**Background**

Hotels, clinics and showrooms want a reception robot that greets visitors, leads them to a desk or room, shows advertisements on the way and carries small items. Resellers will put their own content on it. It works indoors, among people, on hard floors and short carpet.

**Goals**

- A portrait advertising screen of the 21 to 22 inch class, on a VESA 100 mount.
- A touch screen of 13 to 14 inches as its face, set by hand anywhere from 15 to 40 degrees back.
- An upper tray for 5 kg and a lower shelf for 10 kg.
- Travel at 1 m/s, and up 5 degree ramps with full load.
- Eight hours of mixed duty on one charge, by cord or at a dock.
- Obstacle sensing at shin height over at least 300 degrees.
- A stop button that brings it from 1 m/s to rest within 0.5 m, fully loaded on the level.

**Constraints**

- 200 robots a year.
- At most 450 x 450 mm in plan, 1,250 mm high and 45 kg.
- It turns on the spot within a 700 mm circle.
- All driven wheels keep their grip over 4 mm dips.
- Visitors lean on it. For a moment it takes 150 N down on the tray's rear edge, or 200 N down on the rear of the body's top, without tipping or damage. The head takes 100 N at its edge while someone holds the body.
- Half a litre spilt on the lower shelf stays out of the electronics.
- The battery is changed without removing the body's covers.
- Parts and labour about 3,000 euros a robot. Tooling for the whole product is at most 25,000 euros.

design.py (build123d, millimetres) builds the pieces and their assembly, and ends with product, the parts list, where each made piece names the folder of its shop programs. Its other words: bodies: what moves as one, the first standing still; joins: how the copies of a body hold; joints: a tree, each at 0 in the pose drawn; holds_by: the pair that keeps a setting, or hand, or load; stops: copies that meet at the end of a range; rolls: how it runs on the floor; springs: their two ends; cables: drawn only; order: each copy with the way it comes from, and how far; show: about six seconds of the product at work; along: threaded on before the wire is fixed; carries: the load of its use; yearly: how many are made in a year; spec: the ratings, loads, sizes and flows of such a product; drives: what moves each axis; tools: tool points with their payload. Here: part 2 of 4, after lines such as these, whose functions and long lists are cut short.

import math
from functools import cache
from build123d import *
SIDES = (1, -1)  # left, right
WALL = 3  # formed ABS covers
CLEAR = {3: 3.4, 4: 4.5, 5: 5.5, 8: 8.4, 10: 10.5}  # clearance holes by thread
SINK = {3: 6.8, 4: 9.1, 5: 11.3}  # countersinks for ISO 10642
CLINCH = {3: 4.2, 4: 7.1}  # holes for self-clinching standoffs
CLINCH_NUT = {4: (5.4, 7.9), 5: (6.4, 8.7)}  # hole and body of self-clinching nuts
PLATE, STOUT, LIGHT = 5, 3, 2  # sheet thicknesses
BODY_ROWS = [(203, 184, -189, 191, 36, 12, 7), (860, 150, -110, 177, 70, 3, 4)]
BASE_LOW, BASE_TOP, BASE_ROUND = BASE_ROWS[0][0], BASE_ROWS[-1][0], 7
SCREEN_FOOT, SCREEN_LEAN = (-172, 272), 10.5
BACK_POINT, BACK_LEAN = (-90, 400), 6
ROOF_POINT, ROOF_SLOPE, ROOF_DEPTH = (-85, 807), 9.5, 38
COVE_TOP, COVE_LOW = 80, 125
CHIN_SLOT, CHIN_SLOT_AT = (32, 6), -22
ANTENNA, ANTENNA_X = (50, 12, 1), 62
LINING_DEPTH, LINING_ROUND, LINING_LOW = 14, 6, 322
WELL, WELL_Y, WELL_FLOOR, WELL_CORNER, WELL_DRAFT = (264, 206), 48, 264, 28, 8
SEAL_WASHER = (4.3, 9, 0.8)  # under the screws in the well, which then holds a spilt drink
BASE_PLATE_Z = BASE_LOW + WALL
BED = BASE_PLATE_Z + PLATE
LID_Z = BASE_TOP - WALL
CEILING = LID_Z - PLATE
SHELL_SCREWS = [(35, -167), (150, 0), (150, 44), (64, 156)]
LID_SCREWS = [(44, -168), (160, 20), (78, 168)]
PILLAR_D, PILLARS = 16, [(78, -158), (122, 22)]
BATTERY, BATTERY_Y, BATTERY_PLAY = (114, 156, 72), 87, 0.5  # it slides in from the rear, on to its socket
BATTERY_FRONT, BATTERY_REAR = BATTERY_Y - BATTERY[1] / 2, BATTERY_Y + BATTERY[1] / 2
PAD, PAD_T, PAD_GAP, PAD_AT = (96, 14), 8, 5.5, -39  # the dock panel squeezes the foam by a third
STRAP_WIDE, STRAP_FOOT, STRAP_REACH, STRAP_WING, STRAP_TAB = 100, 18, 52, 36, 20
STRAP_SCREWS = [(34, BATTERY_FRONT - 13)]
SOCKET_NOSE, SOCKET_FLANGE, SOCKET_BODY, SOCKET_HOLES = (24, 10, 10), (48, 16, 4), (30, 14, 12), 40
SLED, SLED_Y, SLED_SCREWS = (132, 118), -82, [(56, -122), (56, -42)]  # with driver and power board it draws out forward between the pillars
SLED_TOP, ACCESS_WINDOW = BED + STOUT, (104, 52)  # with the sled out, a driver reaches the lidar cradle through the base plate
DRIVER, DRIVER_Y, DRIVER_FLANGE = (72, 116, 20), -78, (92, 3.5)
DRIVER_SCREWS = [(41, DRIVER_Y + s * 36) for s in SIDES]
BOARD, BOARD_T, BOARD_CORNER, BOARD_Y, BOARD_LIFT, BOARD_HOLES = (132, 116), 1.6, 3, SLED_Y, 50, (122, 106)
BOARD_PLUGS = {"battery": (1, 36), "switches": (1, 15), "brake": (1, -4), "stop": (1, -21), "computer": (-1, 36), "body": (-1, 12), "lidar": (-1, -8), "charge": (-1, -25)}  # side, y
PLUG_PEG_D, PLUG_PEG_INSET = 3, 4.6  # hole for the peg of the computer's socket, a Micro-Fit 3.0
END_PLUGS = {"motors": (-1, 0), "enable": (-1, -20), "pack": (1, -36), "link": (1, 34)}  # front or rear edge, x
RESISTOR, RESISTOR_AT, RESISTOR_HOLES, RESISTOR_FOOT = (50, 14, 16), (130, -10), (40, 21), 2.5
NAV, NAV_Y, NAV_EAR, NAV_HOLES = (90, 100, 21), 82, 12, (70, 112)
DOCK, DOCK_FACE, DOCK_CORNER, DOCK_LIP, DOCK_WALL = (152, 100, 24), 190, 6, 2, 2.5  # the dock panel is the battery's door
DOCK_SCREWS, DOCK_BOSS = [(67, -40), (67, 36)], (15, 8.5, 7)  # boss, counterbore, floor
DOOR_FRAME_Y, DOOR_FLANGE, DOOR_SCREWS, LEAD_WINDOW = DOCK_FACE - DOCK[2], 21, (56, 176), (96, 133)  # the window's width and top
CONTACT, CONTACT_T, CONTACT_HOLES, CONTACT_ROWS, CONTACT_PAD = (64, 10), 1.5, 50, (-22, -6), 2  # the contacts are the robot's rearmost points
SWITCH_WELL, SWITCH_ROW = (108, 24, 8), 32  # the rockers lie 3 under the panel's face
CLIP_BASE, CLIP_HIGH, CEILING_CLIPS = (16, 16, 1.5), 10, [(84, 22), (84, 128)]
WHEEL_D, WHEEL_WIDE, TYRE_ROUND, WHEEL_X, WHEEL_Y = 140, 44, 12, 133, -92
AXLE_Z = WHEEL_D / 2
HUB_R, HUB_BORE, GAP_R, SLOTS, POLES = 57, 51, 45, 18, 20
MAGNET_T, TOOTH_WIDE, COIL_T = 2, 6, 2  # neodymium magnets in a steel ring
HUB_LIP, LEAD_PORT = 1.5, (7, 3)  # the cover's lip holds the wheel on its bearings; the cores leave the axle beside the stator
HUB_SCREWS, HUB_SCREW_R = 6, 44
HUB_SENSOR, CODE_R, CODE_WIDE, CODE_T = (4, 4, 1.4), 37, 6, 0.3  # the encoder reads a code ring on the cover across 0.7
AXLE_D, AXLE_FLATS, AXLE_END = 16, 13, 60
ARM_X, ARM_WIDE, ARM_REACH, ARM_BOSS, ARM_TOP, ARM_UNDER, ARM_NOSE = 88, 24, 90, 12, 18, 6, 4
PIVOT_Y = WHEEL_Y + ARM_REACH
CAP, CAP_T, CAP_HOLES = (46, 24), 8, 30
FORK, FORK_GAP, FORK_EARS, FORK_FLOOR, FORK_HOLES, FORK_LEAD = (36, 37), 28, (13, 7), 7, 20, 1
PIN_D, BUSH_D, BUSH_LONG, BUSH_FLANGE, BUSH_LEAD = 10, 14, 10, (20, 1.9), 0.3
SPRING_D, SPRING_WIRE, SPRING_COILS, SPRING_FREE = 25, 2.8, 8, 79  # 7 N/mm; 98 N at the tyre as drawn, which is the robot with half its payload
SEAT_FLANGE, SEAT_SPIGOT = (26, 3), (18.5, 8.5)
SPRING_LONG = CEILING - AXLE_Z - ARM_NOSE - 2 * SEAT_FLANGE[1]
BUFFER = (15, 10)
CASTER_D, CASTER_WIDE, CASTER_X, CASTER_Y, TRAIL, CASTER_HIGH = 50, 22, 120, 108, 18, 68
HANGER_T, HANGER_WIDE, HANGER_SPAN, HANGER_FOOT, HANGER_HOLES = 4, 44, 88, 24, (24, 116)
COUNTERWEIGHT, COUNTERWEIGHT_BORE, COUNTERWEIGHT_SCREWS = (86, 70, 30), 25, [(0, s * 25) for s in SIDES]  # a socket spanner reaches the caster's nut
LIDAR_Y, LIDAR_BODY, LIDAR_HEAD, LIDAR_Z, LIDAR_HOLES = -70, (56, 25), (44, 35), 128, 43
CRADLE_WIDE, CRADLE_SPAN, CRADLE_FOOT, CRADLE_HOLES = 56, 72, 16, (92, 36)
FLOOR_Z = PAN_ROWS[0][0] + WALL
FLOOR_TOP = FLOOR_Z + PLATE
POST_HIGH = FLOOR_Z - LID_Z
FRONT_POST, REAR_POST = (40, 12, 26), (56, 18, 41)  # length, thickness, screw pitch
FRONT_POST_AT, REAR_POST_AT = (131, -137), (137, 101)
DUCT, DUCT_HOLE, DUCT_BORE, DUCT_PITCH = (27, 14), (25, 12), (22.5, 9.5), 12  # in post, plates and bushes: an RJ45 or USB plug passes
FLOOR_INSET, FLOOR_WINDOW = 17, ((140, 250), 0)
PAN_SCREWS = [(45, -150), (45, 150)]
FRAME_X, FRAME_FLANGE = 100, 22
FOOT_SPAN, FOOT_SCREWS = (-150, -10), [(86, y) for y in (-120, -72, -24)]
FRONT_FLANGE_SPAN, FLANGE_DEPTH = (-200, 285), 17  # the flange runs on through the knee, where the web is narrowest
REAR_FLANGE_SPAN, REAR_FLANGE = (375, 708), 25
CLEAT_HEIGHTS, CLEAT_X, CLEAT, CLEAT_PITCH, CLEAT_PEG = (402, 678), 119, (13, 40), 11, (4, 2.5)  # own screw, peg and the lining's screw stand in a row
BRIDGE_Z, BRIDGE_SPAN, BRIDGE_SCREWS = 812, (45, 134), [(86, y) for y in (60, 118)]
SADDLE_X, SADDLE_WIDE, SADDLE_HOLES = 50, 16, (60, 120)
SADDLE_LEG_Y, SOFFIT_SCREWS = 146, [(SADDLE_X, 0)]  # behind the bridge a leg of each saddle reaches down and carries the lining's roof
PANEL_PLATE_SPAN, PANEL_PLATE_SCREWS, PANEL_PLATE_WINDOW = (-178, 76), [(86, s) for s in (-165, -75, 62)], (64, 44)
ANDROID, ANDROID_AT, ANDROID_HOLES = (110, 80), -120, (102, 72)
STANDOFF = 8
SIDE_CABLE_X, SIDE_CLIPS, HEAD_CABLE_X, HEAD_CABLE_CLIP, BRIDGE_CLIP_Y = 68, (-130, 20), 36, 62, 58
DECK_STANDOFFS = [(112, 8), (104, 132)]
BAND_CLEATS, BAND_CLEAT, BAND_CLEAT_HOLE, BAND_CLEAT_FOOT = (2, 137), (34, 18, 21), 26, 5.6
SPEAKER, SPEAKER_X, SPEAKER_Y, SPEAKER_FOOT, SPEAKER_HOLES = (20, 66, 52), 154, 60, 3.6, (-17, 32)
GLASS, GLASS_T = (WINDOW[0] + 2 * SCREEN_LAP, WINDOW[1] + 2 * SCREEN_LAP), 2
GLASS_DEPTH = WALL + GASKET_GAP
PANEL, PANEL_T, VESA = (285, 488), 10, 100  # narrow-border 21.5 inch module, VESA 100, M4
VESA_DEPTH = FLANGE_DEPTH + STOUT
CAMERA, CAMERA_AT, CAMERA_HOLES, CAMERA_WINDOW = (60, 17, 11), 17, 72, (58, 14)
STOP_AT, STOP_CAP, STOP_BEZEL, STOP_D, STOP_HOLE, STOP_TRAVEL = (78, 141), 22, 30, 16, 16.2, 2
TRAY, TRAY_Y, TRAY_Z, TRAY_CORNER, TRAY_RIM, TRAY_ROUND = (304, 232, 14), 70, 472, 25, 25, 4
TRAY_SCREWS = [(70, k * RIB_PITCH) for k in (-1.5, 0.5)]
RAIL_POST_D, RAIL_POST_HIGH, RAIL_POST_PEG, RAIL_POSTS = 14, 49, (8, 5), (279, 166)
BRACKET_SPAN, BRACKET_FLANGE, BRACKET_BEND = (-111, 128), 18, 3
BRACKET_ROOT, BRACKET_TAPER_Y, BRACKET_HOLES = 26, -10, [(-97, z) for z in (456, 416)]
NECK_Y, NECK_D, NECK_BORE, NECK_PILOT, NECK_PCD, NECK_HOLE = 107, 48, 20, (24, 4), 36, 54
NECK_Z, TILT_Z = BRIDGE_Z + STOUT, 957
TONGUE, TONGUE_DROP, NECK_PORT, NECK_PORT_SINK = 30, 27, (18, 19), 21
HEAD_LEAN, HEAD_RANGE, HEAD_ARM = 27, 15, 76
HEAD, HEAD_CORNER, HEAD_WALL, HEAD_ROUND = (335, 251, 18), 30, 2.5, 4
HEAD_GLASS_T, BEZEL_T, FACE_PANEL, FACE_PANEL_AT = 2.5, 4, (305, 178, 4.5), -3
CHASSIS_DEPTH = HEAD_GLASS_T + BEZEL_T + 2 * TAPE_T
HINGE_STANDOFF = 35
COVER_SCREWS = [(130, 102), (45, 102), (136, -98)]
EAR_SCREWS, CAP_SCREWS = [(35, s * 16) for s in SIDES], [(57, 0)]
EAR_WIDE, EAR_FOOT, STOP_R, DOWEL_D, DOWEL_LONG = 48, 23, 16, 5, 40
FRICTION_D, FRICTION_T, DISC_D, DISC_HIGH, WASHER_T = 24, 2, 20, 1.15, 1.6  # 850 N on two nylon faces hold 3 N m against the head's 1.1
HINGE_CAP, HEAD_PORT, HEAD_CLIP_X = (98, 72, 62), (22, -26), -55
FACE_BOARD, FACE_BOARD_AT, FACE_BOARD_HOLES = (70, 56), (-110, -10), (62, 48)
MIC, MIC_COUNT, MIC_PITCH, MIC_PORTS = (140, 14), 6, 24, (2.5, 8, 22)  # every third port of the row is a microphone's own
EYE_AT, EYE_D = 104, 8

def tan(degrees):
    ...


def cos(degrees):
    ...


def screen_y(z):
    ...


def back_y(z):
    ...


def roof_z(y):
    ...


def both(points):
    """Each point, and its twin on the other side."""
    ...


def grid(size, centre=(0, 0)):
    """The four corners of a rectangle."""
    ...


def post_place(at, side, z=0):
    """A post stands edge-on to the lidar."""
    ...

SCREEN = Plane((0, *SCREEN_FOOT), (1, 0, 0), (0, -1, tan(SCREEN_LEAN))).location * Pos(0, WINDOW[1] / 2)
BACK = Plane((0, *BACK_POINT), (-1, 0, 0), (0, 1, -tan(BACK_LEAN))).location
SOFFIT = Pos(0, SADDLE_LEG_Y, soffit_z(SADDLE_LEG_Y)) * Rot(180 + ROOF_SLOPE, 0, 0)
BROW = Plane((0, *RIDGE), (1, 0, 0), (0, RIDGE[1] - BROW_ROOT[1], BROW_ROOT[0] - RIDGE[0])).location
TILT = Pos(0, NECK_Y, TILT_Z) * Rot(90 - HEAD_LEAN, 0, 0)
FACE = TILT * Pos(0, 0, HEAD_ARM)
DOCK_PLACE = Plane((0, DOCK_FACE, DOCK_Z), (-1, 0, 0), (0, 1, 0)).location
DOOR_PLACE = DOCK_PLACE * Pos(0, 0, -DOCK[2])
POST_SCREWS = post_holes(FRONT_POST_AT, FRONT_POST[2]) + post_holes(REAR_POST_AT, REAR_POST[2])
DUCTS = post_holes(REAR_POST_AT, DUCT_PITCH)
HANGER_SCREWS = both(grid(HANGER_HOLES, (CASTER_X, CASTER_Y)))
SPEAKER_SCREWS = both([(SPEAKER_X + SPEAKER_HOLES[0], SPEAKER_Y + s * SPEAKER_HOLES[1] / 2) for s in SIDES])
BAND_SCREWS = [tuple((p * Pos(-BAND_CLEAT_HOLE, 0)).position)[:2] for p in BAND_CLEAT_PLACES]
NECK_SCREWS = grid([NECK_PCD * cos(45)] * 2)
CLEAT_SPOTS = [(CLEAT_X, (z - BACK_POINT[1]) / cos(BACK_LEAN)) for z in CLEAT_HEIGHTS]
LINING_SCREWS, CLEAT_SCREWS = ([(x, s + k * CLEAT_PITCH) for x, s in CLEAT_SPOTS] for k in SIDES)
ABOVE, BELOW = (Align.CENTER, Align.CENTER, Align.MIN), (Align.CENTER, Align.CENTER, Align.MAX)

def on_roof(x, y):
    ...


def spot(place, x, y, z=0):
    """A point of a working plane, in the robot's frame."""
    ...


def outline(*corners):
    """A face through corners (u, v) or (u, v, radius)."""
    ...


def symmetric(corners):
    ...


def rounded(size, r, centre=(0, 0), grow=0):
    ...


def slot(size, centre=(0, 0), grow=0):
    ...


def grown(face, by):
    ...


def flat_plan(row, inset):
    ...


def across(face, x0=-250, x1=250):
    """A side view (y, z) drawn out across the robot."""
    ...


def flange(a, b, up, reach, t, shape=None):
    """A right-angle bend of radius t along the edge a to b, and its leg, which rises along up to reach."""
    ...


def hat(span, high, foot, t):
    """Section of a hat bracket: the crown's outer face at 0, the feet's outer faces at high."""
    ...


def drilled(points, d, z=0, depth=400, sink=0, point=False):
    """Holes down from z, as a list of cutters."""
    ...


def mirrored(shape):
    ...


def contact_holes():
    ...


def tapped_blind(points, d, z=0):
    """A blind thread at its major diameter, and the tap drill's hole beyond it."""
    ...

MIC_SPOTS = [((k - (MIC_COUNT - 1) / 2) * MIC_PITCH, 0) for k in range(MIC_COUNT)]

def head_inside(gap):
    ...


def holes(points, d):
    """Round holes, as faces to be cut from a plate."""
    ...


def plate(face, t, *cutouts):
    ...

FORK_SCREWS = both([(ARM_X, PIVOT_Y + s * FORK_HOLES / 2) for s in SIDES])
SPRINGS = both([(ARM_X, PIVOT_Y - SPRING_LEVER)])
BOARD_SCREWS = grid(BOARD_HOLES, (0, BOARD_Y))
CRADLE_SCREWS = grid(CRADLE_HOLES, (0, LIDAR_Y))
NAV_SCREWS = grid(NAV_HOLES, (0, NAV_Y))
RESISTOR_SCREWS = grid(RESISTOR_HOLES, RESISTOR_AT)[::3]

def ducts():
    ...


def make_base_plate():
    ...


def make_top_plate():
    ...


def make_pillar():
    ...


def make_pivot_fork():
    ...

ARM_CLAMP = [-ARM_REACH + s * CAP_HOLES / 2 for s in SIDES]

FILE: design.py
def make_axle_cap():
    return plate(rounded(CAP[::-1], 3), CAP_T, holes([(0, s * CAP_HOLES / 2) for s in SIDES], 5))


def bush_profile():
    r, (d, t) = BUSH_D / 2 + 0.045, BUSH_FLANGE
    return [(d / 2, -t), (d / 2, 0), (r, 0), (r, BUSH_LONG - 1), (r - 0.4, BUSH_LONG)]


def turned(profile, bore):
    with BuildPart() as part:
        revolve(Plane.XZ * outline((bore / 2, profile[0][1]), *profile, (bore / 2, profile[-1][1])))
    return part.part


BUSH_BORE = PIN_D + 0.15  # closes by 0.09 as the bush is pressed in


def make_bush():
    return turned(bush_profile(), BUSH_BORE)


def seat_profile():
    (d, t), (spigot, high) = SEAT_FLANGE, SEAT_SPIGOT
    return [(d / 2, 0), (d / 2, t), (spigot / 2, t), (spigot / 2, t + high - 1.5), (spigot / 2 - 1, t + high)]


def make_spring_seat():
    return turned(seat_profile(), CLEAR[4])


def make_spring():
    return turned([(SPRING_D / 2, 0), (SPRING_D / 2, SPRING_LONG)], SPRING_D - 2 * SPRING_WIRE)


def make_caster_hanger():
    high = CEILING - CASTER_HIGH
    with BuildPart() as part:
        extrude(Plane.YZ * hat(HANGER_SPAN, high, HANGER_FOOT, HANGER_T), HANGER_WIDE / 2, both=True)
        add(drilled([(0, 0)], CLEAR[10], HANGER_T) + drilled(COUNTERWEIGHT_SCREWS, CLEAR[5], HANGER_T), mode=Mode.SUBTRACT)
        add(drilled(grid(HANGER_HOLES), CLINCH_NUT[5][0], high, HANGER_T), mode=Mode.SUBTRACT)
    return part.part


def make_counterweight():
    with BuildPart() as part:
        Box(*COUNTERWEIGHT, align=BELOW)
        Hole(COUNTERWEIGHT_BORE / 2)
        add(tapped_blind(COUNTERWEIGHT_SCREWS, 5), mode=Mode.SUBTRACT)
    return part.part


def make_lidar_cradle():
    high = CEILING - LIDAR_Z + LIGHT
    with BuildPart() as part:
        extrude(Plane.XZ * hat(CRADLE_SPAN, high, CRADLE_FOOT, LIGHT), CRADLE_WIDE / 2, both=True)
        add(drilled(grid([LIDAR_HOLES] * 2), CLEAR[3], LIGHT) + drilled(grid(CRADLE_HOLES), CLEAR[4], high, LIGHT), mode=Mode.SUBTRACT)
    return part.part


def make_battery_strap():
    """The front of the battery's bay: its stop, with the socket, and a hood with side guides."""
    t, under = LIGHT, BATTERY[2] + BATTERY_PLAY
    edge, wing = BATTERY[0] / 2 + BATTERY_PLAY - t, STRAP_REACH - STRAP_WING / 2
    side_view = outline((-t - STRAP_FOOT, 0), (0, 0, 2 * t), (0, under, t), (STRAP_REACH, under), (STRAP_REACH, under + t), (-t, under + t, 2 * t), (-t, t, t), (-t - STRAP_FOOT, t))
    leg = Plane.XZ.offset(t).location * Pos(0, PLUG_Z - BED)
    with BuildPart() as part:
        extrude(Plane.YZ * side_view, STRAP_WIDE / 2, both=True)
        with Locations((0, wing, under)):
            Box(2 * edge, STRAP_WING, t, align=ABOVE)
        for s in SIDES:
            add(flange((s * edge, wing + s * STRAP_WING / 2, under), (s * edge, wing - s * STRAP_WING / 2, under), (0, 0, -1), STRAP_TAB, t))
        add(drilled(both([(x, y - BATTERY_FRONT) for x, y in STRAP_SCREWS]), CLINCH_NUT[4][0], t), mode=Mode.SUBTRACT)
        extrude(leg * rounded(SOCKET_NOSE, 2, grow=0.3), -t, mode=Mode.SUBTRACT)
        add([leg * hole for hole in drilled(both([(SOCKET_HOLES / 2, 0)]), 3, 0, t)], mode=Mode.SUBTRACT)
    return part.part


def make_door_frame():
    """It hangs from the top plate, guides the battery's rear end and takes the dock panel's screws."""
    half, bent, low, top = DOCK[0] / 2, DOCK[0] / 2 - 6, BED + 1, CEILING - 2 * STOUT
    side, over = BATTERY[0] / 2 + 2 * BATTERY_PLAY, BED + BATTERY[2] + BATTERY_PLAY
    left = [(bent, top), (half, top - 6), (half, low, 3), (side, low, 3), (side, over, 1.5), (LEAD_WINDOW[0] / 2, over, 1.5), (LEAD_WINDOW[0] / 2, LEAD_WINDOW[1], 5)]
    with BuildPart() as part:
        extrude(Plane.XZ.offset(-DOOR_FRAME_Y) * symmetric(left), STOUT)
        add(flange((-bent, DOOR_FRAME_Y, top), (bent, DOOR_FRAME_Y, top), (0, 1, 0), DOOR_FLANGE - STOUT, STOUT))
        add(drilled(both([DOOR_SCREWS]), CLEAR[4], CEILING, STOUT), mode=Mode.SUBTRACT)
        add([DOOR_PLACE * hole for hole in drilled(both(DOCK_SCREWS), 4, 0, STOUT)], mode=Mode.SUBTRACT)
    return part.part


def make_battery_pad():
    return plate(rounded(PAD, 4), PAD_T)


def post(size, duct=None):
    with BuildPart() as part:
        extrude(slot(size), POST_HIGH)
        add(drilled(both([(size[2] / 2, 0)]), CLEAR[5], POST_HIGH), mode=Mode.SUBTRACT)
        if duct:
            extrude(slot(duct), POST_HIGH, mode=Mode.SUBTRACT)
    return part.part


def make_front_post():
    return post(FRONT_POST)


def make_rear_post():
    return post(REAR_POST, DUCT)


def make_floor_plate():
    m4 = both(PAN_SCREWS + DECK_STANDOFFS) + SPEAKER_SCREWS + BAND_SCREWS
    window = rounded(FLOOR_WINDOW[0], 20, (0, FLOOR_WINDOW[1]))
    return plate(flat_plan(BODY_ROWS[0], FLOOR_INSET), PLATE, window, ducts(), holes(POST_SCREWS, CLEAR[5]), holes(both(FOOT_SCREWS), 5), holes(m4, 4))


def make_upright_left():
    bend, x, outer = 2 * STOUT, FRAME_X, FRAME_X + STOUT
    low, top = FLOOR_TOP + bend, BRIDGE_Z - bend
    front = lambda z: screen_y(z) + (FLANGE_DEPTH + bend) / cos(SCREEN_LEAN)
    edge = LINING_DEPTH - WALL - bend
    rear = lambda z: back_y(z) + edge / cos(BACK_LEAN)
    eave = lambda y: roof_z(y) - ROOF_DEPTH - edge
    knee = eave(rear(0)) / (1 - tan(BACK_LEAN) * tan(ROOF_SLOPE))
    tip = BRIDGE_SPAN[1]
    web = outline(
        (front(low), low), (FOOT_SPAN[1], low), (FOOT_SPAN[1], low + 22, 6), (-66, 250, 30), (rear(305), 305, 60),
        (rear(knee), knee, COVE_TOP - edge), (tip, eave(tip), 2), (tip, top), (front(top), top, 10),
    )
    with BuildPart() as part:
        extrude(Plane.YZ.offset(x) * web, STOUT)
        add(flange((x, FOOT_SPAN[1], low), (x, FOOT_SPAN[0], low), (-1, 0, 0), FRAME_FLANGE, STOUT))
        add(flange(*[spot(SCREEN, x, s, -FLANGE_DEPTH - bend) for s in FRONT_FLANGE_SPAN], (-1, 0, 0), FRAME_FLANGE, STOUT))
        add(flange((x, 0, top), (x, tip, top), (-1, 0, 0), FRAME_FLANGE, STOUT))
        add(flange(*[(outer, rear(z), z) for z in REAR_FLANGE_SPAN], (1, 0, 0), REAR_FLANGE, STOUT))
        add(drilled(FOOT_SCREWS, CLEAR[5], FLOOR_TOP + STOUT, STOUT) + drilled(BRIDGE_SCREWS, CLINCH_NUT[5][0], BRIDGE_Z, STOUT), mode=Mode.SUBTRACT)
        add([SCREEN * hole for hole in drilled(PANEL_PLATE_SCREWS, 3, 1 - FLANGE_DEPTH, STOUT + 2)], mode=Mode.SUBTRACT)
        for places, d, sink in ((LINING_SCREWS, CLEAR[4], 0), (CLEAT_SPOTS, CLEAT_PEG[0] + 0.3, 0), (CLEAT_SCREWS, CLEAR[3], SINK[3])):
            add([BACK * hole for hole in drilled([(-x, s) for x, s in places], d, LINING_DEPTH - WALL, bend, sink)], mode=Mode.SUBTRACT)
        add([Plane.YZ * hole for hole in drilled(BRACKET_HOLES, CLEAR[5], outer, STOUT)], mode=Mode.SUBTRACT)
    return part.part


def make_upright_right():
    return mirrored(make_upright_left())


def make_panel_plate():
    low, top = PANEL_PLATE_SPAN
    face = rounded((2 * (FRAME_X - STOUT - 1), top - low), 5, (0, (low + top) / 2))
    windows = [rounded(PANEL_PLATE_WINDOW, 5), rounded((70, 46), 8, (0, ANDROID_AT))]
    return plate(face, LIGHT, windows, holes(both(PANEL_PLATE_SCREWS), CLEAR[3]), holes(grid((VESA, VESA)), CLEAR[4]), holes(grid(ANDROID_HOLES, (0, ANDROID_AT)), CLINCH[3]))


def make_neck_bridge():
    y0, y1 = BRIDGE_SPAN
    face = rounded((2 * FRAME_X, y1 - y0), 4, (0, (y0 + y1) / 2))
    screws = both(BRIDGE_SCREWS) + [(x, NECK_Y + y) for x, y in NECK_SCREWS]
    return plate(face, STOUT, holes([(0, NECK_Y)], NECK_PILOT[0] + 0.3), holes(screws, CLEAR[5]), holes(both([(SADDLE_X, y) for y in SADDLE_HOLES]), CLEAR[4]))


def make_tray_bracket():
    (y0, y1), x, t = BRACKET_SPAN, FRAME_X, LIGHT
    deep, root = BRACKET_HOLES[1][1] - TRAY_Z - 10, back_y(TRAY_Z) + 2
    edge = [(y1, -6), (y1 - 6, -BRACKET_FLANGE, 3), (BRACKET_TAPER_Y, -BRACKET_FLANGE, 40), (root, -BRACKET_ROOT, 4), (root - 4, deep, 4), (y0, deep, 4)]
    with BuildPart() as part:
        extrude(Plane.XZ * symmetric([(x, 0, BRACKET_BEND + t), (x, deep), (x - t, deep), (x - t, -t, BRACKET_BEND)]), 200, both=True)
        add(across(outline((y0, 1), (y1, 1), *edge)), mode=Mode.INTERSECT)
        extrude(rounded((2 * x - 28, 40), 6, (0, y0)), -t, mode=Mode.SUBTRACT)
        extrude(rounded((100, 130), 15, (0, 35)), -t, mode=Mode.SUBTRACT)
        add(drilled(both([(u, TRAY_Y + v) for u, v in TRAY_SCREWS]), CLINCH_NUT[4][0], 0, t), mode=Mode.SUBTRACT)
        add([Plane.YZ * hole for hole in drilled([(y, z - TRAY_Z) for y, z in BRACKET_HOLES], CLINCH_NUT[5][0], x, 2 * x)], mode=Mode.SUBTRACT)
    return part.part


NECK_LONG = TILT_Z - NECK_Z
HINGE_BORE, DOWEL_BORE, NECK_LEAD = 8.1, DOWEL_D - 0.02, 0.5  # both reamed and chamfered; the m6 dowel sits 0.02 to 0.03 tight
DOWEL_AT = (STOP_R * cos(HEAD_LEAN), NECK_LONG - STOP_R * cos(90 - HEAD_LEAN))
NECK_BORE_TOP = NECK_LONG - NECK_PORT[1] + 2


def make_neck():
    r, (pilot, step) = NECK_D / 2, NECK_PILOT
    with BuildPart() as part:
        revolve(Plane.XZ * outline((0, -step), (pilot / 2 - 0.5, -step), (pilot / 2, 0.5 - step), (pilot / 2, 0), (r, 0), (r, NECK_LONG + r, r), (0, NECK_LONG + r)))
        for s in SIDES:  # the hinge's tongue
            add(across(outline((-r - 1, NECK_LONG - TONGUE_DROP), (r + 1, NECK_LONG - TONGUE_DROP), (r + 1, NECK_LONG + r), (-r - 1, NECK_LONG + r)), s * TONGUE / 2, s * NECK_D), mode=Mode.SUBTRACT)
        add([Rot(180, 0, 0) * hole for hole in drilled([(0, 0)], NECK_BORE, step, NECK_BORE_TOP + step, point=True) + tapped_blind(NECK_SCREWS, 5)], mode=Mode.SUBTRACT)
        for at, d in (((0, NECK_LONG), HINGE_BORE), (DOWEL_AT, DOWEL_BORE)):
            add([Plane.YZ * hole for hole in drilled([at], d, TONGUE / 2, TONGUE, d + 2 * NECK_LEAD)], mode=Mode.SUBTRACT)
        add([Plane.XZ * hole for hole in drilled([(0, NECK_LONG - NECK_PORT[1])], NECK_PORT[0], r, r - 3, NECK_PORT_SINK, point=True)], mode=Mode.SUBTRACT)
    return part.part


EAR_X = TONGUE / 2 + FRICTION_T
EAR_SEAT = HEAD_ARM - CHASSIS_DEPTH - HINGE_STANDOFF


def make_hinge_ear():
    r, root, outer = EAR_WIDE / 2, EAR_SEAT - 2 * STOUT, EAR_X + STOUT
    with BuildPart() as part:
        with BuildSketch(Plane.YZ.offset(EAR_X)):
            add(outline((r, root), (-r, root), (-r, -r, r), (r, -r, r)))
            Circle(4.15, mode=Mode.SUBTRACT)
            SlotArc(Edge.make_circle(STOP_R, start_angle=270 - HEAD_RANGE, end_angle=270 + HEAD_RANGE), DOWEL_D + 0.4, mode=Mode.SUBTRACT)
        extrude(amount=STOUT)
        add(flange((outer, r, root), (outer, -r, root), (1, 0, 0), EAR_FOOT, STOUT))
        add(drilled(EAR_SCREWS, CLEAR[4], EAR_SEAT, STOUT), mode=Mode.SUBTRACT)
    return part.part


HEAD_STANDOFFS = both(COVER_SCREWS) + grid(FACE_BOARD_HOLES, FACE_BOARD_AT)


def make_head_chassis():
    windows = [rounded((60, 36), 8, (s * 110, 50)) for s in SIDES] + [rounded((70, 60), 8, (115, -20))]
    return plate(head_inside(1), LIGHT, windows, holes([(0, EYE_AT)], EYE_D + 0.5), holes(HEAD_STANDOFFS, CLINCH[3]), holes(both(EAR_SCREWS + CAP_SCREWS), CLINCH[4]))


def make_dock_contact():
    return plate(rounded(CONTACT, 3), CONTACT_T, holes(both([(CONTACT_HOLES / 2, 0)]), 3))


def make_power_board():
    side, y = BOARD_PLUGS["computer"]
    peg = holes([(side * (BOARD[0] / 2 - PLUG_PEG_INSET), y)], PLUG_PEG_D)
    return plate(rounded(BOARD, BOARD_CORNER), BOARD_T, holes(grid(BOARD_HOLES), 3.2), peg)


# Bought units. The hub motor turns about z, with its axle toward -z


def ring(*section):
    with BuildPart() as part:
        revolve(Plane.XZ * outline(*section))
    return part.part


def tube(bore, d, z0, z1):
    return ring((bore / 2, z0), (d / 2, z0), (d / 2, z1), (bore / 2, z1))


HALF = WHEEL_WIDE / 2
INNER_BEARING, OUTER_BEARING = (17, 35, -HALF, 10), (15, 32, 10, 9)  # 6003 and 6002: bore, outside, place, width
OUTER_SEAT, OUTER_END = OUTER_BEARING[2], sum(OUTER_BEARING[2:])


def make_hub_axle():
    shoulder = WHEEL_X - ARM_X - ARM_WIDE / 2
    with BuildPart() as part:
        add(ring((4, -AXLE_END), (AXLE_D / 2 - 0.5, -AXLE_END), (AXLE_D / 2, 0.5 - AXLE_END), (AXLE_D / 2, -shoulder), (8.5, -shoulder), (8.5, -12), (10, -12), (10, OUTER_SEAT), (7.5, OUTER_SEAT), (7.5, OUTER_END), (0, OUTER_END), (0, -8), (4, -8)))
        with Locations(*[(0, s * (AXLE_FLATS / 2 + 2), -shoulder) for s in SIDES]):
            Box(20, 4, AXLE_END, align=BELOW, mode=Mode.SUBTRACT)
        with Locations((0, 0, sum(INNER_BEARING[2:]))):
            Box(2 * AXLE_D, *LEAD_PORT, align=ABOVE, mode=Mode.SUBTRACT)
    return part.part


@cache
def make_hub_stator():
    with BuildPart() as part:
        with BuildSketch():
            Circle(GAP_R - 0.5)
            Circle(GAP_R - 3, mode=Mode.SUBTRACT)
            with PolarLocations(GAP_R - 2, SLOTS, start_angle=180 / SLOTS):
                Rectangle(6, 2.5, mode=Mode.SUBTRACT)
            with PolarLocations(34, SLOTS):
                Rectangle(18, TOOTH_WIDE)
            Circle(27)
            Circle(10, mode=Mode.SUBTRACT)
        extrude(amount=9, both=True)
    return part.part


def make_hub_winding():
    with BuildPart() as part:
        with PolarLocations(35, SLOTS):
            Box(13, TOOTH_WIDE + 2 * COIL_T, 25)
            Box(13, TOOTH_WIDE, 18, mode=Mode.SUBTRACT)
        add(tube(60, 76, -14, -12))
    return part.part


def make_hub_encoder():
    with BuildPart() as part:
        add(tube(46, GAP_R + HUB_BORE, -15.6, -14))
        with Locations((0, 0, -14)), PolarLocations(GAP_R, 3, angular_range=72):  # Hall sensors, facing the magnets' ends
            Box(*HUB_SENSOR, align=ABOVE)
        with Locations((CODE_R, 0, -15.6)):  # the encoder's read head
            Box(*HUB_SENSOR, align=BELOW)
    return part.part


def make_hub_magnets():
    with BuildPart() as part:
        with BuildSketch():
            Circle(HUB_BORE)
            Circle(GAP_R, mode=Mode.SUBTRACT)
            with PolarLocations(GAP_R, POLES):
                Rectangle(2 * MAGNET_T, 1.5, mode=Mode.SUBTRACT)
        extrude(amount=10, both=True)
    return part.part


def make_hub_shell():
    seat = OUTER_BEARING[1] / 2
    with BuildPart() as part:
        add(ring((0, HALF), (HUB_R - 8, HALF), (HUB_R - 6, HALF - 1), (HUB_R, HALF - 1), (HUB_R, 4 - HALF), (HUB_BORE, 4 - HALF), (HUB_BORE, 18), (seat + 4, 18), (seat + 4, OUTER_SEAT), (seat, OUTER_SEAT), (seat, OUTER_END), (seat - 2, OUTER_END), (seat - 2, OUTER_END + 1), (0, OUTER_END + 1)))
        with Locations((0, 0, HALF)), PolarLocations(HUB_SCREW_R, HUB_SCREWS):  # sunk screw heads
            Cylinder(3.5, 2.5, align=BELOW, mode=Mode.SUBTRACT)
            with Locations((0, 0, -0.8)):
                Cylinder(2.6, 2, align=BELOW)
    return part.part


def make_hub_cover():
    seat = INNER_BEARING[1] / 2
    with BuildPart() as part:
        add(ring((seat, -HALF), (HUB_R, -HALF), (HUB_R, 4 - HALF), (seat + 4, 4 - HALF), (seat + 4, 10 - HALF), (seat, 10 - HALF)))
        add(tube(2 * (seat - 2), 2 * (seat + 4), -HALF - HUB_LIP, -HALF))
        add(tube(2 * CODE_R - CODE_WIDE, 2 * CODE_R + CODE_WIDE, 4 - HALF, 4 - HALF + CODE_T))
        with Locations((0, 0, -HALF)), PolarLocations((HUB_R + HUB_BORE) / 2, HUB_SCREWS):  # screw heads
            Cylinder(2.5, 1.2, align=BELOW)
    return part.part


def make_tyre():
    return ring((HUB_R, -HALF), (WHEEL_D / 2, -HALF, TYRE_ROUND), (WHEEL_D / 2, HALF, TYRE_ROUND), (HUB_R, HALF))


def make_race(bearing, outer):
    bore, d, z, wide = bearing
    part = bore + 0.32 * (d - bore)
    return tube(part + 0.1, d, z, z + wide) if outer else tube(bore, part, z, z + wide)


def make_caster_stem():
    """From the mounting face; the king pin hangs in the fork's crown."""
    return ring((0, 16), (4.4, 16), (5, 15.4), (5, 0), (17, 0), (18, -4), (6, -4), (6, -9), (9, -9), (9, -11), (0, -11))


def make_caster_fork():
    axle = CASTER_D / 2 - CASTER_HIGH
    cheek = outline((-14, -12), (14, -12), (TRAIL + 10, axle - 7, 7), (TRAIL - 9, axle - 7, 7))
    with BuildPart() as part:
        add(ring((6.05, -4), (19, -4), (20, -6), (20, -13), (9.5, -13), (9.5, -8.9), (6.05, -8.9)))
        add([across(cheek, s * (CASTER_WIDE / 2 + 0.3), s * (CASTER_WIDE / 2 + 2.3)) for s in SIDES])
        with Locations((0, TRAIL, axle)):
            Cylinder(3, CASTER_WIDE + 8, rotation=(0, 90, 0))
    return part.part


def make_caster_wheel():
    w, r = CASTER_WIDE / 2, CASTER_D / 2
    return ring((3.05, -w), (r, -w, 6), (r, w, 6), (3.05, w))


def make_buffer():
    return ring((0, -PLATE), (2, -PLATE), (2, 0), (BUFFER[0] / 2, 0), (BUFFER[0] / 2, BUFFER[1]), (0, BUFFER[1]))


BOARD_Z = SLED_TOP + BOARD_LIFT
PLUG_Z, NAV_Z = BOARD_Z + BOARD_T + 4, CEILING - 13
# Where the leads plug into the units
SOCKET_PLACE = Plane.XZ.offset(LIGHT - BATTERY_FRONT).location * Pos(0, PLUG_Z)
SOCKET_LEADS = BATTERY_FRONT - LIGHT - SOCKET_FLANGE[2] - SOCKET_BODY[2] / 2
DRIVER_PORTS = {name: (END_PLUGS[name][1], DRIVER_Y - DRIVER[1] / 2, SLED_TOP + 9) for name in ("motors", "enable")}
LIDAR_PORTS = {"power": (-12, LIDAR_Y + LIDAR_BODY[0] / 2, 140), "data": (8, LIDAR_Y + LIDAR_BODY[0] / 2, NAV_Z)}
NAV_PORTS = {
    "power": (-NAV[0] / 2, 55, NAV_Z), "lidar": (8, NAV_Y - NAV[1] / 2, NAV_Z), "driver": (-18, NAV_Y - NAV[1] / 2, NAV_Z), "board": (23, NAV_Y - NAV[1] / 2, NAV_Z),
    "dock": (-14, NAV_Y + NAV[1] / 2, NAV_Z), "media": (NAV[0] / 2, DUCTS[1][1], NAV_Z - 2), "camera": (-NAV[0] / 2, DUCTS[3][1], NAV_Z - 2),
}


def sockets(ports, origin, size, high=6):
    """Keyed shrouds on the sides of a case of this size, whose own origin lies there in the robot."""
    w, h, shrouds = 0.85 * high, high / 2, []
    key = symmetric([(w, -h), (w, h / 3), (w - h * 2 / 3, h)])
    for port in ports:
        at = Vector(port) - origin
        out = Vector(math.copysign(1, at.X), 0) if abs(at.X) == size[0] / 2 else Vector(0, math.copysign(1, at.Y))
        shrouds.append(Solid.extrude(Plane(at - out * 2, Vector(0, 0, 1).cross(out), out) * (grown(key, 1) - key), out * 5))
    return shrouds


def make_battery():
    with BuildPart() as part:
        extrude(rounded(BATTERY, 5), BATTERY[2])
        fillet(part.edges().group_by(Axis.Z)[-1], 3)
        with BuildSketch(Plane(Pos(0, -BATTERY_Y, -BED) * SOCKET_PLACE)):  # the plug lies in a bay, clear of the socket's screws
            add(rounded(SOCKET_FLANGE, 3, grow=1))
        extrude(amount=-2 * LIGHT, mode=Mode.SUBTRACT)
        extrude(Pos(0, -BATTERY_Y, -BED) * SOCKET_PLACE * rounded(SOCKET_NOSE, 2, grow=0.1), -SOCKET_NOSE[2] - 1, mode=Mode.SUBTRACT)
        extrude(Plane.XZ.offset(-BATTERY[1] / 2) * slot((70, 18), (0, 44)), 10, mode=Mode.SUBTRACT)  # finger grip
    return part.part


def make_battery_socket():
    with BuildPart() as part:
        extrude(rounded(SOCKET_NOSE, 2), -SOCKET_NOSE[2])
        chamfer(part.edges().group_by(Axis.Z)[0], 1.5)
        extrude(rounded(SOCKET_FLANGE, 3), SOCKET_FLANGE[2])
        extrude(rounded(SOCKET_BODY, 2), SOCKET_FLANGE[2] + SOCKET_BODY[2])
        add(drilled(both([(SOCKET_HOLES / 2, 0)]), CLEAR[3], SOCKET_FLANGE[2]), mode=Mode.SUBTRACT)
    return part.part


RESISTOR_LUG = 10


def make_brake_resistor():
    long, wide, high = RESISTOR
    ears = grid(RESISTOR_HOLES)[::3]
    with BuildPart() as part:
        Box(long, wide, high, align=BELOW)
        extrude([rounded((10, 9), 2, (x, y - math.copysign(0.5, y))) for x, y in ears], -RESISTOR_FOOT)
        with Locations((0, 0, -high / 2)):
            Cylinder(1.5, long + 2 * RESISTOR_LUG, rotation=(0, 90, 0))
        add(drilled(ears, 3.2), mode=Mode.SUBTRACT)
    return part.part


DRIVER_PLUGS = (90, 10, 13)

def make_motor_driver():
    with BuildPart() as part:
        extrude(rounded((DRIVER_FLANGE[0], 84), 3), DRIVER_FLANGE[1])
        extrude(rounded(DRIVER, 2), DRIVER[2])
        with Locations((0, -8, DRIVER[2])), GridLocations(7, 0, 6, 1):  # fins
            Box(2, 80, 6, align=ABOVE)
        with Locations((0, (DRIVER[1] - DRIVER_PLUGS[1]) / 2, DRIVER[2])):  # sockets
            Box(*DRIVER_PLUGS, align=ABOVE)
        for port, high in zip(DRIVER_PORTS.values(), (9, 6)):
            add(sockets([port], (0, DRIVER_Y, SLED_TOP), DRIVER, high))
        add(drilled(both([(x, y - DRIVER_Y) for x, y in DRIVER_SCREWS]), CLEAR[4], DRIVER_FLANGE[1]), mode=Mode.SUBTRACT)
    return part.part


def make_computer():
    with BuildPart() as part:
        extrude(rounded(NAV, 4), -NAV[2])
        extrude(rounded((NAV[0], NAV[1] + 2 * NAV_EAR), 4), -LIGHT)
        with GridLocations(7, 0, 11, 1):  # fins
            Box(2, 76, 3, align=ABOVE)
        add(sockets(NAV_PORTS.values(), (0, NAV_Y, CEILING), NAV))
        add(drilled(grid(NAV_HOLES), CLEAR[4]), mode=Mode.SUBTRACT)
    return part.part


def make_lidar():
    (side, low), (d, high) = LIDAR_BODY, LIDAR_HEAD
    r, top = d / 2, low + high
    with BuildPart() as part:
        extrude(rounded((side, side), 6), low)
        add(sockets(LIDAR_PORTS.values(), (0, LIDAR_Y, LIDAR_Z), (side, side)))
        add(ring((0, low), (r, low), (r, low + 14), (r - 2, low + 15), (r - 2, low + 25), (r - 1, low + 26), (r - 1, top, 2), (0, top)))
        with GridLocations(LIDAR_HOLES, LIDAR_HOLES, 2, 2):
            Cylinder(1.5, 6, align=ABOVE, mode=Mode.SUBTRACT)
    return part.part


def make_front_glass():
    with BuildPart() as part:
        extrude(Pos(0, 0, -GLASS_DEPTH) * rounded(GLASS, 2), -GLASS_T)
    return part.part


def make_front_panel():
    back = GLASS_DEPTH + GLASS_T + PANEL_T
    with BuildPart() as part:
        extrude(Pos(0, 0, -back) * rounded(PANEL, 1.5), PANEL_T)
        with Locations((0, 0, -back)):
            Box(50, 30, 18, align=BELOW)  # timing board and socket
            with GridLocations(VESA, VESA, 2, 2):  # VESA 100, M4
                Cylinder(6, VESA_DEPTH - back, align=BELOW)
        with Locations((0, 0, -VESA_DEPTH)), GridLocations(VESA, VESA, 2, 2):
            Cylinder(2, 9, align=ABOVE, mode=Mode.SUBTRACT)
    return part.part


def circuit(size, screws, *parts):
    """A bought board, with its larger parts as (x, y, length, width, height)."""
    with BuildPart() as part:
        add(plate(rounded(size, 2), BOARD_T, holes(screws, 3.2)))
        for x, y, *box in parts:
            with Locations((x, y, BOARD_T)):
                Box(*box, align=ABOVE)
    return part.part


def make_media_board():
    fins = [(k * 5, 0, 2, 36, 12) for k in range(-3, 4)]
    return circuit(ANDROID, grid(ANDROID_HOLES), (0, 0, 36, 36, 3), *fins, (0, -34, 88, 12, 8), (0, 34, 88, 12, 8), (-36, 0, 12, 24, 2), (36, 0, 14, 14, 2))


def make_face_board():
    return circuit(FACE_BOARD, grid(FACE_BOARD_HOLES), (0, 0, 16, 16, 2), (-30, 0, 10, 36, 7), (0, 24, 52, 8, 5), (0, -24, 52, 8, 5))


def make_microphones():
    """Each microphone listens through a hole in the board."""
    with BuildPart() as part:
        add(plate(rounded(MIC, 2), BOARD_T, holes(MIC_SPOTS, 1)))
        with Locations((0, 0, BOARD_T)):
            with Locations(*MIC_SPOTS):
                Box(4, 3, 1.2, align=ABOVE)
            with Locations((-2 * MIC_PITCH, 0)):  # socket
                Box(12, 6, 4, align=ABOVE)
    return part.part


def make_face_camera():
    with BuildPart() as part:
        extrude(rounded((38, 14), 2), -4)
        Cylinder(EYE_D / 2, LIGHT + BEZEL_T, align=ABOVE)
    return part.part


def make_face_glass():
    with BuildPart() as part:
        extrude(head_inside(0.6), -HEAD_GLASS_T)
    return part.part


def make_face_panel():
    with BuildPart() as part:
        extrude(rounded(FACE_PANEL, 1), -FACE_PANEL[2])
    return part.part


def make_depth_camera():
    with BuildPart() as part:
        extrude(rounded(CAMERA, 4), CAMERA[2])
        extrude(Pos(0, 0, 10 - WALL) * slot((CAMERA_HOLES + 8, 8)), 2)
        add(drilled(both([(CAMERA_HOLES / 2, 0)]), 3.2, CAMERA[2]), mode=Mode.SUBTRACT)
        with Locations((-20, 0), (0, 0), (20, 0)):  # lenses and projector
            Cylinder(4, 0.8, align=ABOVE, mode=Mode.SUBTRACT)
    return part.part


def make_range_sensor():
    with BuildPart() as part:
        extrude(rounded((44, 13), 2), -6)
        extrude(slot(CHIN_SLOT, grow=-0.5), 1)
    return part.part


def make_antenna():
    with BuildPart() as part:
        extrude(rounded(ANTENNA, 2), -ANTENNA[2])
    return part.part


def make_speaker():
    deep, long, high = SPEAKER
    with BuildPart() as part:
        extrude(rounded(SPEAKER, 3), high)
        extrude(rounded((20, 46), 3, (-deep / 2 - 3, 0)), SPEAKER_FOOT)
        extrude(Plane.YZ.offset(deep / 2) * slot((long - 10, high - 14), (0, high / 2 + 2)), -3, mode=Mode.SUBTRACT)  # cone
        add(drilled([(SPEAKER_HOLES[0], s * SPEAKER_HOLES[1] / 2) for s in SIDES], CLEAR[4], SPEAKER_FOOT), mode=Mode.SUBTRACT)
    return part.part


def make_stop_switch():
    """For a 16 mm panel hole; the plunger's collar runs in the chamber."""
    with BuildPart() as part:
        extrude(rounded([STOP_BEZEL] * 2, 7), 2)
        Cylinder(STOP_D / 2, 20, align=BELOW)
        Box(11, 11, 29, align=BELOW)
        extrude(Pos(0, 0, 0.5) * rounded([STOP_CAP] * 2, 5, grow=0.2), 3, mode=Mode.SUBTRACT)
        add(ring((0, 1), (4.05, 1), (4.05, -8), (5.5, -8), (5.5, -10.2 - STOP_TRAVEL), (0, -10.2 - STOP_TRAVEL)), mode=Mode.SUBTRACT)
    return part.part


def make_stop_button():
    with BuildPart() as part:
        extrude(Pos(0, 0, 0.5 + STOP_TRAVEL) * rounded([STOP_CAP] * 2, 5), 2)
        fillet(part.edges().group_by(Axis.Z)[-1], 1)
        add(ring((0, 3), (4, 3), (4, -8), (5.3, -8), (5.3, -10), (0, -10)))
    return part.part


def make_rocker():
    with BuildPart() as part:
        Box(21, 15, 2, align=ABOVE)
        Box(19, 12.7, 11, align=BELOW)
        Box(7.8, 4.8, 17.1, align=BELOW)
        extrude(Plane.XZ * outline((-8.3, 2), (8.3, 2), (8.3, 5.1), (0, 3.1), (-8.3, 3.1)), 5, both=True)
        extrude([Plane.XZ * outline((s * 9.5, -WALL), (s * 10.1, -WALL), (s * 9.5, -9)) for s in SIDES], 3, both=True)  # snap wings
    return part.part


def make_jack():
    return ring((2.8, 2), (5, 2), (5, 0), (4, 0), (4, -8), (3.25, -8), (3.25, -13), (0, -13), (0, -7), (2.8, -7))


def make_beacon():
    return ring((0, 1), (4, 1), (4, -WALL), (6, -WALL), (6, -9), (0, -9))


# Standard parts: a screw's origin is under its head, or on top of a countersunk one, its shank points to -z

HEADS = {"ISO7380": {3: (5.7, 1.65, 2), 4: (7.6, 2.2, 2.5), 5: (9.5, 2.75, 3)}, "ISO4762": {5: (8.5, 5, 4), 8: (13, 8, 6)}, "ISO10642": {3: (6.72, 1.86, 2), 4: (8.96, 2.48, 2.5), 5: (11.2, 3.1, 3)}}


def make_screw(standard, d, long):
    across_head, high, key = HEADS[standard][d]
    r, rim, tip = d / 2, across_head / 2, 0.12 * d
    head = {
        "ISO7380": [(r, 0), (rim, 0), (rim, 0.5 * high, 0.4 * high), (0.42 * rim + 0.4, high), (0, high)],
        "ISO4762": [(r, 0), (rim, 0), (rim, 0.9 * high), (rim - 0.1 * high, high), (0, high)],
        "ISO10642": [(r, -high), (rim, 0), (0, 0)],
    }[standard]
    with BuildPart() as part:
        add(ring((0, -long), (r - tip, -long), (r, tip - long), *head))
        with BuildSketch(Plane.XY.offset(head[-1][1])):
            RegularPolygon(key / 2, 6, major_radius=False)
        extrude(amount=-0.55 * high, mode=Mode.SUBTRACT)
    return part.part


def make_tapping_screw():
    return ring((0, -9.5), (0.3, -9.5), (1.45, -7.2), (1.45, 0), (2.75, 0), (2.75, 1.4), (1.8, 2.4), (0, 2.4))


SHOULDER = FORK_GAP + FORK_EARS[1]


def make_shoulder_screw():
    r = PIN_D / 2 - 0.015
    with BuildPart() as part:
        add(ring((0, -SHOULDER - 13), (3.4, -SHOULDER - 13), (4, -SHOULDER - 12.4), (4, -SHOULDER), (r - 0.3, -SHOULDER), (r, 0.3 - SHOULDER), (r, 0.2), (8, 0.2), (8, 7), (0, 7)))
        with BuildSketch(Plane.XY.offset(7)):
            RegularPolygon(2.5, 6, major_radius=False)
        extrude(amount=-4, mode=Mode.SUBTRACT)
    return part.part


def make_nut(d, flats, high, collar=0):
    with BuildPart() as part:
        with BuildSketch():
            RegularPolygon(flats / 2, 6, major_radius=False)
        extrude(amount=high)
        if collar:
            Cone(flats / 2 - 0.1, 0.42 * flats, collar, align=ABOVE)
        Cylinder(d / 2, 40, mode=Mode.SUBTRACT)
    return part.part


def make_clinch_nut(d):
    shank, body = CLINCH_NUT[d]
    return ring((d / 2, -0.9), (shank / 2, -0.9), (shank / 2, 0), (body / 2, 0), (body / 2, 2), (d / 2, 2))


def make_cable_bush():
    with BuildPart() as part:
        extrude(slot(DUCT_HOLE, grow=1.5), 1.6)
        extrude(slot(DUCT_HOLE, grow=-0.1), -PLATE - 0.1)
        loft([Pos(0, 0, z) * slot(DUCT_HOLE, grow=barb) for z, barb in ((-PLATE - 0.1, 0.4), (-9, -0.4))], ruled=True)
        extrude(slot(DUCT_BORE), 10, both=True, mode=Mode.SUBTRACT)
    return part.part


def make_grommet():
    r = HEAD_PORT[0] / 2
    return ring((r - 3, -2), (r + 2.5, -2), (r + 2.5, 0), (r, 0), (r, HEAD_WALL), (r + 1, HEAD_WALL), (r, HEAD_WALL + 2), (r - 3, HEAD_WALL + 2))


def make_cable_clip(d):
    """The cable runs along y, and is pushed in through the slit."""
    with BuildPart() as part:
        Box(*CLIP_BASE, align=ABOVE)
        Box(3, 6, CLIP_HIGH, align=ABOVE)
        with Locations((0, 0, CLIP_HIGH)):
            Cylinder(d / 2 + 1.2, 6, rotation=(90, 0, 0))
            Cylinder(d / 2, 6, rotation=(90, 0, 0), mode=Mode.SUBTRACT)
            Box(0.6 * d, 6, d, align=ABOVE, mode=Mode.SUBTRACT)
    return part.part


SPACER_STUD = 6


def make_spacer(d, flats, long):
    """Hexagon, with a stud below and a thread above."""
    with BuildPart() as part:
        with BuildSketch():
            RegularPolygon(flats / 2, 6, major_radius=False)
        extrude(amount=long)
        Cylinder(d / 2, SPACER_STUD, align=BELOW)
        add(drilled([(0, 0)], d, long, 10), mode=Mode.SUBTRACT)
    return part.part


def make_board_spacer():
    with BuildPart() as part:
        with BuildSketch():
            RegularPolygon(5.5 / 2, 6, major_radius=False)
        extrude(amount=BOARD_LIFT)
        add(drilled([(0, 0)], 3, BOARD_LIFT, 10) + drilled([(0, 0)], 3, 10, 10), mode=Mode.SUBTRACT)
    return part.part


def make_stud():
    return ring((0, 0), (1.5, 0), (1.5, 11.64), (1.14, 12), (0, 12))


def make_disc_spring():
    """As fitted."""
    return tube(8.2, DISC_D, 0, DISC_HIGH)


def make_dowel(d, long):
    r, lead = d / 2, d / 10
    return ring((0, 0), (r - lead, 0), (r, lead), (r, long - lead), (r - lead, long), (0, long))


# Places

UP, DOWN, FRONT, REAR = (0, 0, 1), (0, 0, -1), (0, -1, 0), (0, 1, 0)
FLIP = Rot(180, 0, 0)


def above(points, z, place=Location()):
    return [place * Pos(p[0], p[1], z) for p in points]


def below(points, z, place=Location()):
    return [p * FLIP for p in above(points, z, place)]


def sideways(side, x, y, z):
    """With its own z pointing outward."""
    return Plane((side * x, y, z), (0, side, 0), (side, 0, 0)).location


WHEELS = [sideways(s, WHEEL_X, WHEEL_Y, AXLE_Z) for s in SIDES]
ARMS = [Pos(s * ARM_X, PIVOT_Y, AXLE_Z) for s in SIDES]
CASTERS = [Pos(s * CASTER_X, CASTER_Y, CASTER_HIGH) for s in SIDES]
TRAY_PLACE = Pos(0, TRAY_Y, TRAY_Z)
STOP_PLACE = on_roof(*STOP_AT)
SWITCH_PLACE = DOCK_PLACE * Pos(0, 0, -SWITCH_WELL[2])
BEHIND = Rot(0, 180, 0)
SEAT_HIGH = SEAT_FLANGE[1] + SEAT_SPIGOT[1]
HEAD_BOARDS = -CHASSIS_DEPTH - STANDOFF
PANEL_BACK = -VESA_DEPTH - LIGHT
MEDIA_PLACE = SCREEN * Pos(0, ANDROID_AT, -VESA_DEPTH - STANDOFF) * BEHIND
SADDLE_SCREWS = both([(SADDLE_X, y) for y in SADDLE_HOLES])
EAR_OUT = EAR_X + STOUT


def on_hinge(x, side=1):
    return TILT * Pos(side * x, 0) * Rot(0, side * 90, 0)


# Each fastening: the standard part, and where its copies sit
SITES = {
    "shell": ("Screw M4x8", below(both(SHELL_SCREWS), BASE_LOW)),
    "forks": ("Screw M5x12", above(FORK_SCREWS, BED + FORK_FLOOR)),
    "pivots": ("Pivot screw", [sideways(s, ARM_X + FORK_GAP / 2 + FORK_EARS[1], PIVOT_Y, AXLE_Z) for s in SIDES]),
    "left clamp": ("Cap screw M5x30", above([(0, y) for y in ARM_CLAMP], ARM_TOP, ARMS[0])),
    "right clamp": ("Cap screw M5x30", above([(0, y) for y in ARM_CLAMP], ARM_TOP, ARMS[1])),
    "left seat": ("Screw M4x20", above(SPRINGS[:1], AXLE_Z + ARM_NOSE + SEAT_HIGH)),
    "right seat": ("Screw M4x20", above(SPRINGS[1:], AXLE_Z + ARM_NOSE + SEAT_HIGH)),
    "upper seats": ("Screw M4x16", below(SPRINGS, CEILING - SEAT_HIGH)),
    "pillar feet": ("Countersunk screw M5x16", below(both(PILLARS), BASE_PLATE_Z)),
    "pillar heads": ("Countersunk screw M5x16", above(both(PILLARS), LID_Z)),
    "driver": ("Screw M4x6", above(both(DRIVER_SCREWS), SLED_TOP + DRIVER_FLANGE[1])),
    "spacers": ("Countersunk screw M3x8", below(BOARD_SCREWS, BED)),
    "sled": ("Countersunk screw M4x10", below(both(SLED_SCREWS), BASE_PLATE_Z)),
    "socket": ("Screw M3x6", above(both([(SOCKET_HOLES / 2, 0)]), SOCKET_FLANGE[2], SOCKET_PLACE)),
    "resistor": ("Screw M3x6", below(RESISTOR_SCREWS, CEILING - RESISTOR_FOOT)),
    "strap nuts": ("Clinch nut M4", above(both(STRAP_SCREWS), BED + LIGHT)),
    "strap": ("Countersunk screw M4x10", below(both(STRAP_SCREWS), BASE_PLATE_Z)),
    "board": ("Screw M3x6", above(BOARD_SCREWS, BOARD_Z + BOARD_T)),
    "left hanger nuts": ("Clinch nut M5", below(HANGER_SCREWS[:4], CEILING - HANGER_T)),
    "right hanger nuts": ("Clinch nut M5", below(HANGER_SCREWS[4:], CEILING - HANGER_T)),
    "left weight": ("Screw M5x12", below(COUNTERWEIGHT_SCREWS, 0, CASTERS[0])),
    "right weight": ("Screw M5x12", below(COUNTERWEIGHT_SCREWS, 0, CASTERS[1])),
    "hangers": ("Countersunk screw M5x12", above(HANGER_SCREWS, LID_Z)),
    "lidar": ("Screw M3x6", below(grid([LIDAR_HOLES] * 2, (0, LIDAR_Y)), LIDAR_Z - LIGHT)),
    "cradle": ("Screw M4x6", below(CRADLE_SCREWS, CEILING - LIGHT)),
    "computer": ("Screw M4x6", below(NAV_SCREWS, CEILING - LIGHT)),
    "contacts": ("Stud M3x12", below(contact_holes(), CONTACT_PAD + CONTACT_T, DOCK_PLACE)),
    "contact nuts": ("Lock nut M3", below(contact_holes(), -WALL, DOCK_PLACE)),
    "door frame": ("Screw M4x6", below(both([DOOR_SCREWS]), CEILING - STOUT)),
    "dock": ("Screw M4x12", above(both(DOCK_SCREWS), DOCK_BOSS[2], DOOR_PLACE)),
    "lid": ("Countersunk screw M3x8", above(both(LID_SCREWS), BASE_TOP)),
    "pan": ("Screw M4x8", below(both(PAN_SCREWS), FLOOR_Z - WALL)),
    "posts": ("Cap screw M5x55", above(POST_SCREWS, FLOOR_TOP)),
    "feet": ("Screw M5x8", above(both(FOOT_SCREWS), FLOOR_TOP + STOUT)),
    "left bridge nuts": ("Clinch nut M5", below(BRIDGE_SCREWS, BRIDGE_Z - STOUT)),
    "right bridge nuts": ("Clinch nut M5", below([(-x, y) for x, y in BRIDGE_SCREWS], BRIDGE_Z - STOUT)),
    "bracket nuts": ("Clinch nut M5", [sideways(s, FRAME_X - LIGHT, y, z) * FLIP for s in SIDES for y, z in BRACKET_HOLES]),
    "tray nuts": ("Clinch nut M4", below(both(TRAY_SCREWS), -LIGHT, TRAY_PLACE)),
    "lower bushes": ("Cable bush", [post_place(REAR_POST_AT, s, CEILING) * FLIP for s in SIDES]),
    "upper bushes": ("Cable bush", [post_place(REAR_POST_AT, s, FLOOR_TOP) for s in SIDES]),
    "bridge": ("Screw M5x8", above(both(BRIDGE_SCREWS), NECK_Z)),
    "bracket": ("Screw M5x8", [sideways(s, FRAME_X + STOUT, y, z) for s in SIDES for y, z in BRACKET_HOLES]),
    "media standoffs": ("Standoff M3x8", below(grid(ANDROID_HOLES, (0, ANDROID_AT)), -VESA_DEPTH, SCREEN)),
    "media board": ("Screw M3x6", above(grid(ANDROID_HOLES), BOARD_T, MEDIA_PLACE)),
    "panel plate": ("Screw M3x5", below(both(PANEL_PLATE_SCREWS), PANEL_BACK, SCREEN)),
    "panel": ("Screw M4x8", below(grid((VESA, VESA)), PANEL_BACK, SCREEN)),
    "speakers": ("Screw M4x8", above(SPEAKER_SCREWS, FLOOR_TOP + SPEAKER_FOOT)),
    "band": ("Screw M4x10", above(BAND_SCREWS, FLOOR_TOP + BAND_CLEAT_FOOT)),
    "deck seals": ("Sealing washer", above(both(DECK_STANDOFFS), WELL_FLOOR)),
    "deck": ("Screw M4x10", above(both(DECK_STANDOFFS), WELL_FLOOR + SEAL_WASHER[2])),
    "cleat inserts": ("Insert M4", above(both(LINING_SCREWS), LINING_DEPTH - WALL - STOUT, BACK)),
    "small cleat inserts": ("Insert M3", above(both(CLEAT_SCREWS), LINING_DEPTH - WALL - STOUT, BACK)),
    "cleats": ("Countersunk screw M3x8", above(both(CLEAT_SCREWS), LINING_DEPTH - WALL, BACK)),
    "lining": ("Screw M4x12", above(both(LINING_SCREWS), LINING_DEPTH, BACK)),
    "saddle inserts": ("Insert M4", below(SADDLE_SCREWS, NECK_Z)),
    "leg inserts": ("Insert M4", above(both(SOFFIT_SCREWS), -WALL, SOFFIT)),
    "soffit": ("Screw M4x12", above(both(SOFFIT_SCREWS), 0, SOFFIT)),
    "hood": ("Screw M4x10", below(SADDLE_SCREWS, BRIDGE_Z)),
    "camera": ("Tapping screw", above(both([(CAMERA_HOLES / 2, CAMERA_AT)]), 12, BROW)),
    "neck": ("Screw M5x16", below(NECK_SCREWS, BRIDGE_Z, Pos(0, NECK_Y))),
    "tray": ("Screw M4x8", above(both(TRAY_SCREWS), WALL, TRAY_PLACE)),
    "rail": ("Screw M4x12", below(grid(RAIL_POSTS), TRAY[2] - WALL, TRAY_PLACE)),
    "head standoffs": ("Standoff M3x8", below(HEAD_STANDOFFS, -CHASSIS_DEPTH, FACE)),
    "hinge standoffs": ("Standoff M4x35", below(both(EAR_SCREWS + CAP_SCREWS), -CHASSIS_DEPTH, FACE)),
    "head boards": ("Screw M3x6", below(HEAD_STANDOFFS[2 * len(COVER_SCREWS):], HEAD_BOARDS - BOARD_T, FACE)),
    "head cover": ("Screw M3x6", below(both(COVER_SCREWS), -HEAD[2], FACE)),
    "ears": ("Screw M4x10", below(both(EAR_SCREWS), EAR_SEAT - STOUT, TILT)),
    "hinge cap": ("Screw M4x10", below(both(CAP_SCREWS), EAR_SEAT - WALL, TILT)),
    "ceiling clips": ("Small cable clip", below(both(CEILING_CLIPS), CEILING)),
    "side clips": ("Small cable clip", below(both([(SIDE_CABLE_X, s) for s in SIDE_CLIPS]), PANEL_BACK, SCREEN)),
    "plate clip": ("Large cable clip", below([(HEAD_CABLE_X, HEAD_CABLE_CLIP)], PANEL_BACK, SCREEN)),
    "bridge clip": ("Large cable clip", below([(0, BRIDGE_CLIP_Y)], BRIDGE_Z)),
    "head clip": ("Large cable clip", [FACE * Pos(HEAD_CLIP_X, HEAD_PORT[1], -CHASSIS_DEPTH - LIGHT) * FLIP * Rot(0, 0, 90)]),
}


def sited(name):
    return [place for part, places in SITES.values() if part == name for place in places]


def screws(name):
    standard, size = SCREWS[name].split(" M")
    shape = make_screw(standard, *map(int, size.split("x")))
    return [place * shape for place in sited(name)]


STANDARDS = {"Screw": "ISO7380", "Cap screw": "ISO4762", "Countersunk screw": "ISO10642"}
SCREWS = {name: f"{STANDARDS[kind]} {size}" for name, _ in SITES.values() for kind, _, size in [name.rpartition(" ")] if kind in STANDARDS}


def each(shape, places):
    return [place * shape for place in places]


if __name__ == "__main__":
    assembly = Compound(children=[
        Pos(0, 0, BASE_PLATE_Z) * make_base_plate(),  # Base plate-1
        Pos(0, 0, CEILING) * make_top_plate(),  # Top plate-1
        *each(make_pillar(), above(both(PILLARS), BED)),  # Pillar
        *each(make_pivot_fork(), [Pos(s * ARM_X, PIVOT_Y, BED) * Rot(0, 0, 90 - s * 90) for s in SIDES]),  # Pivot fork
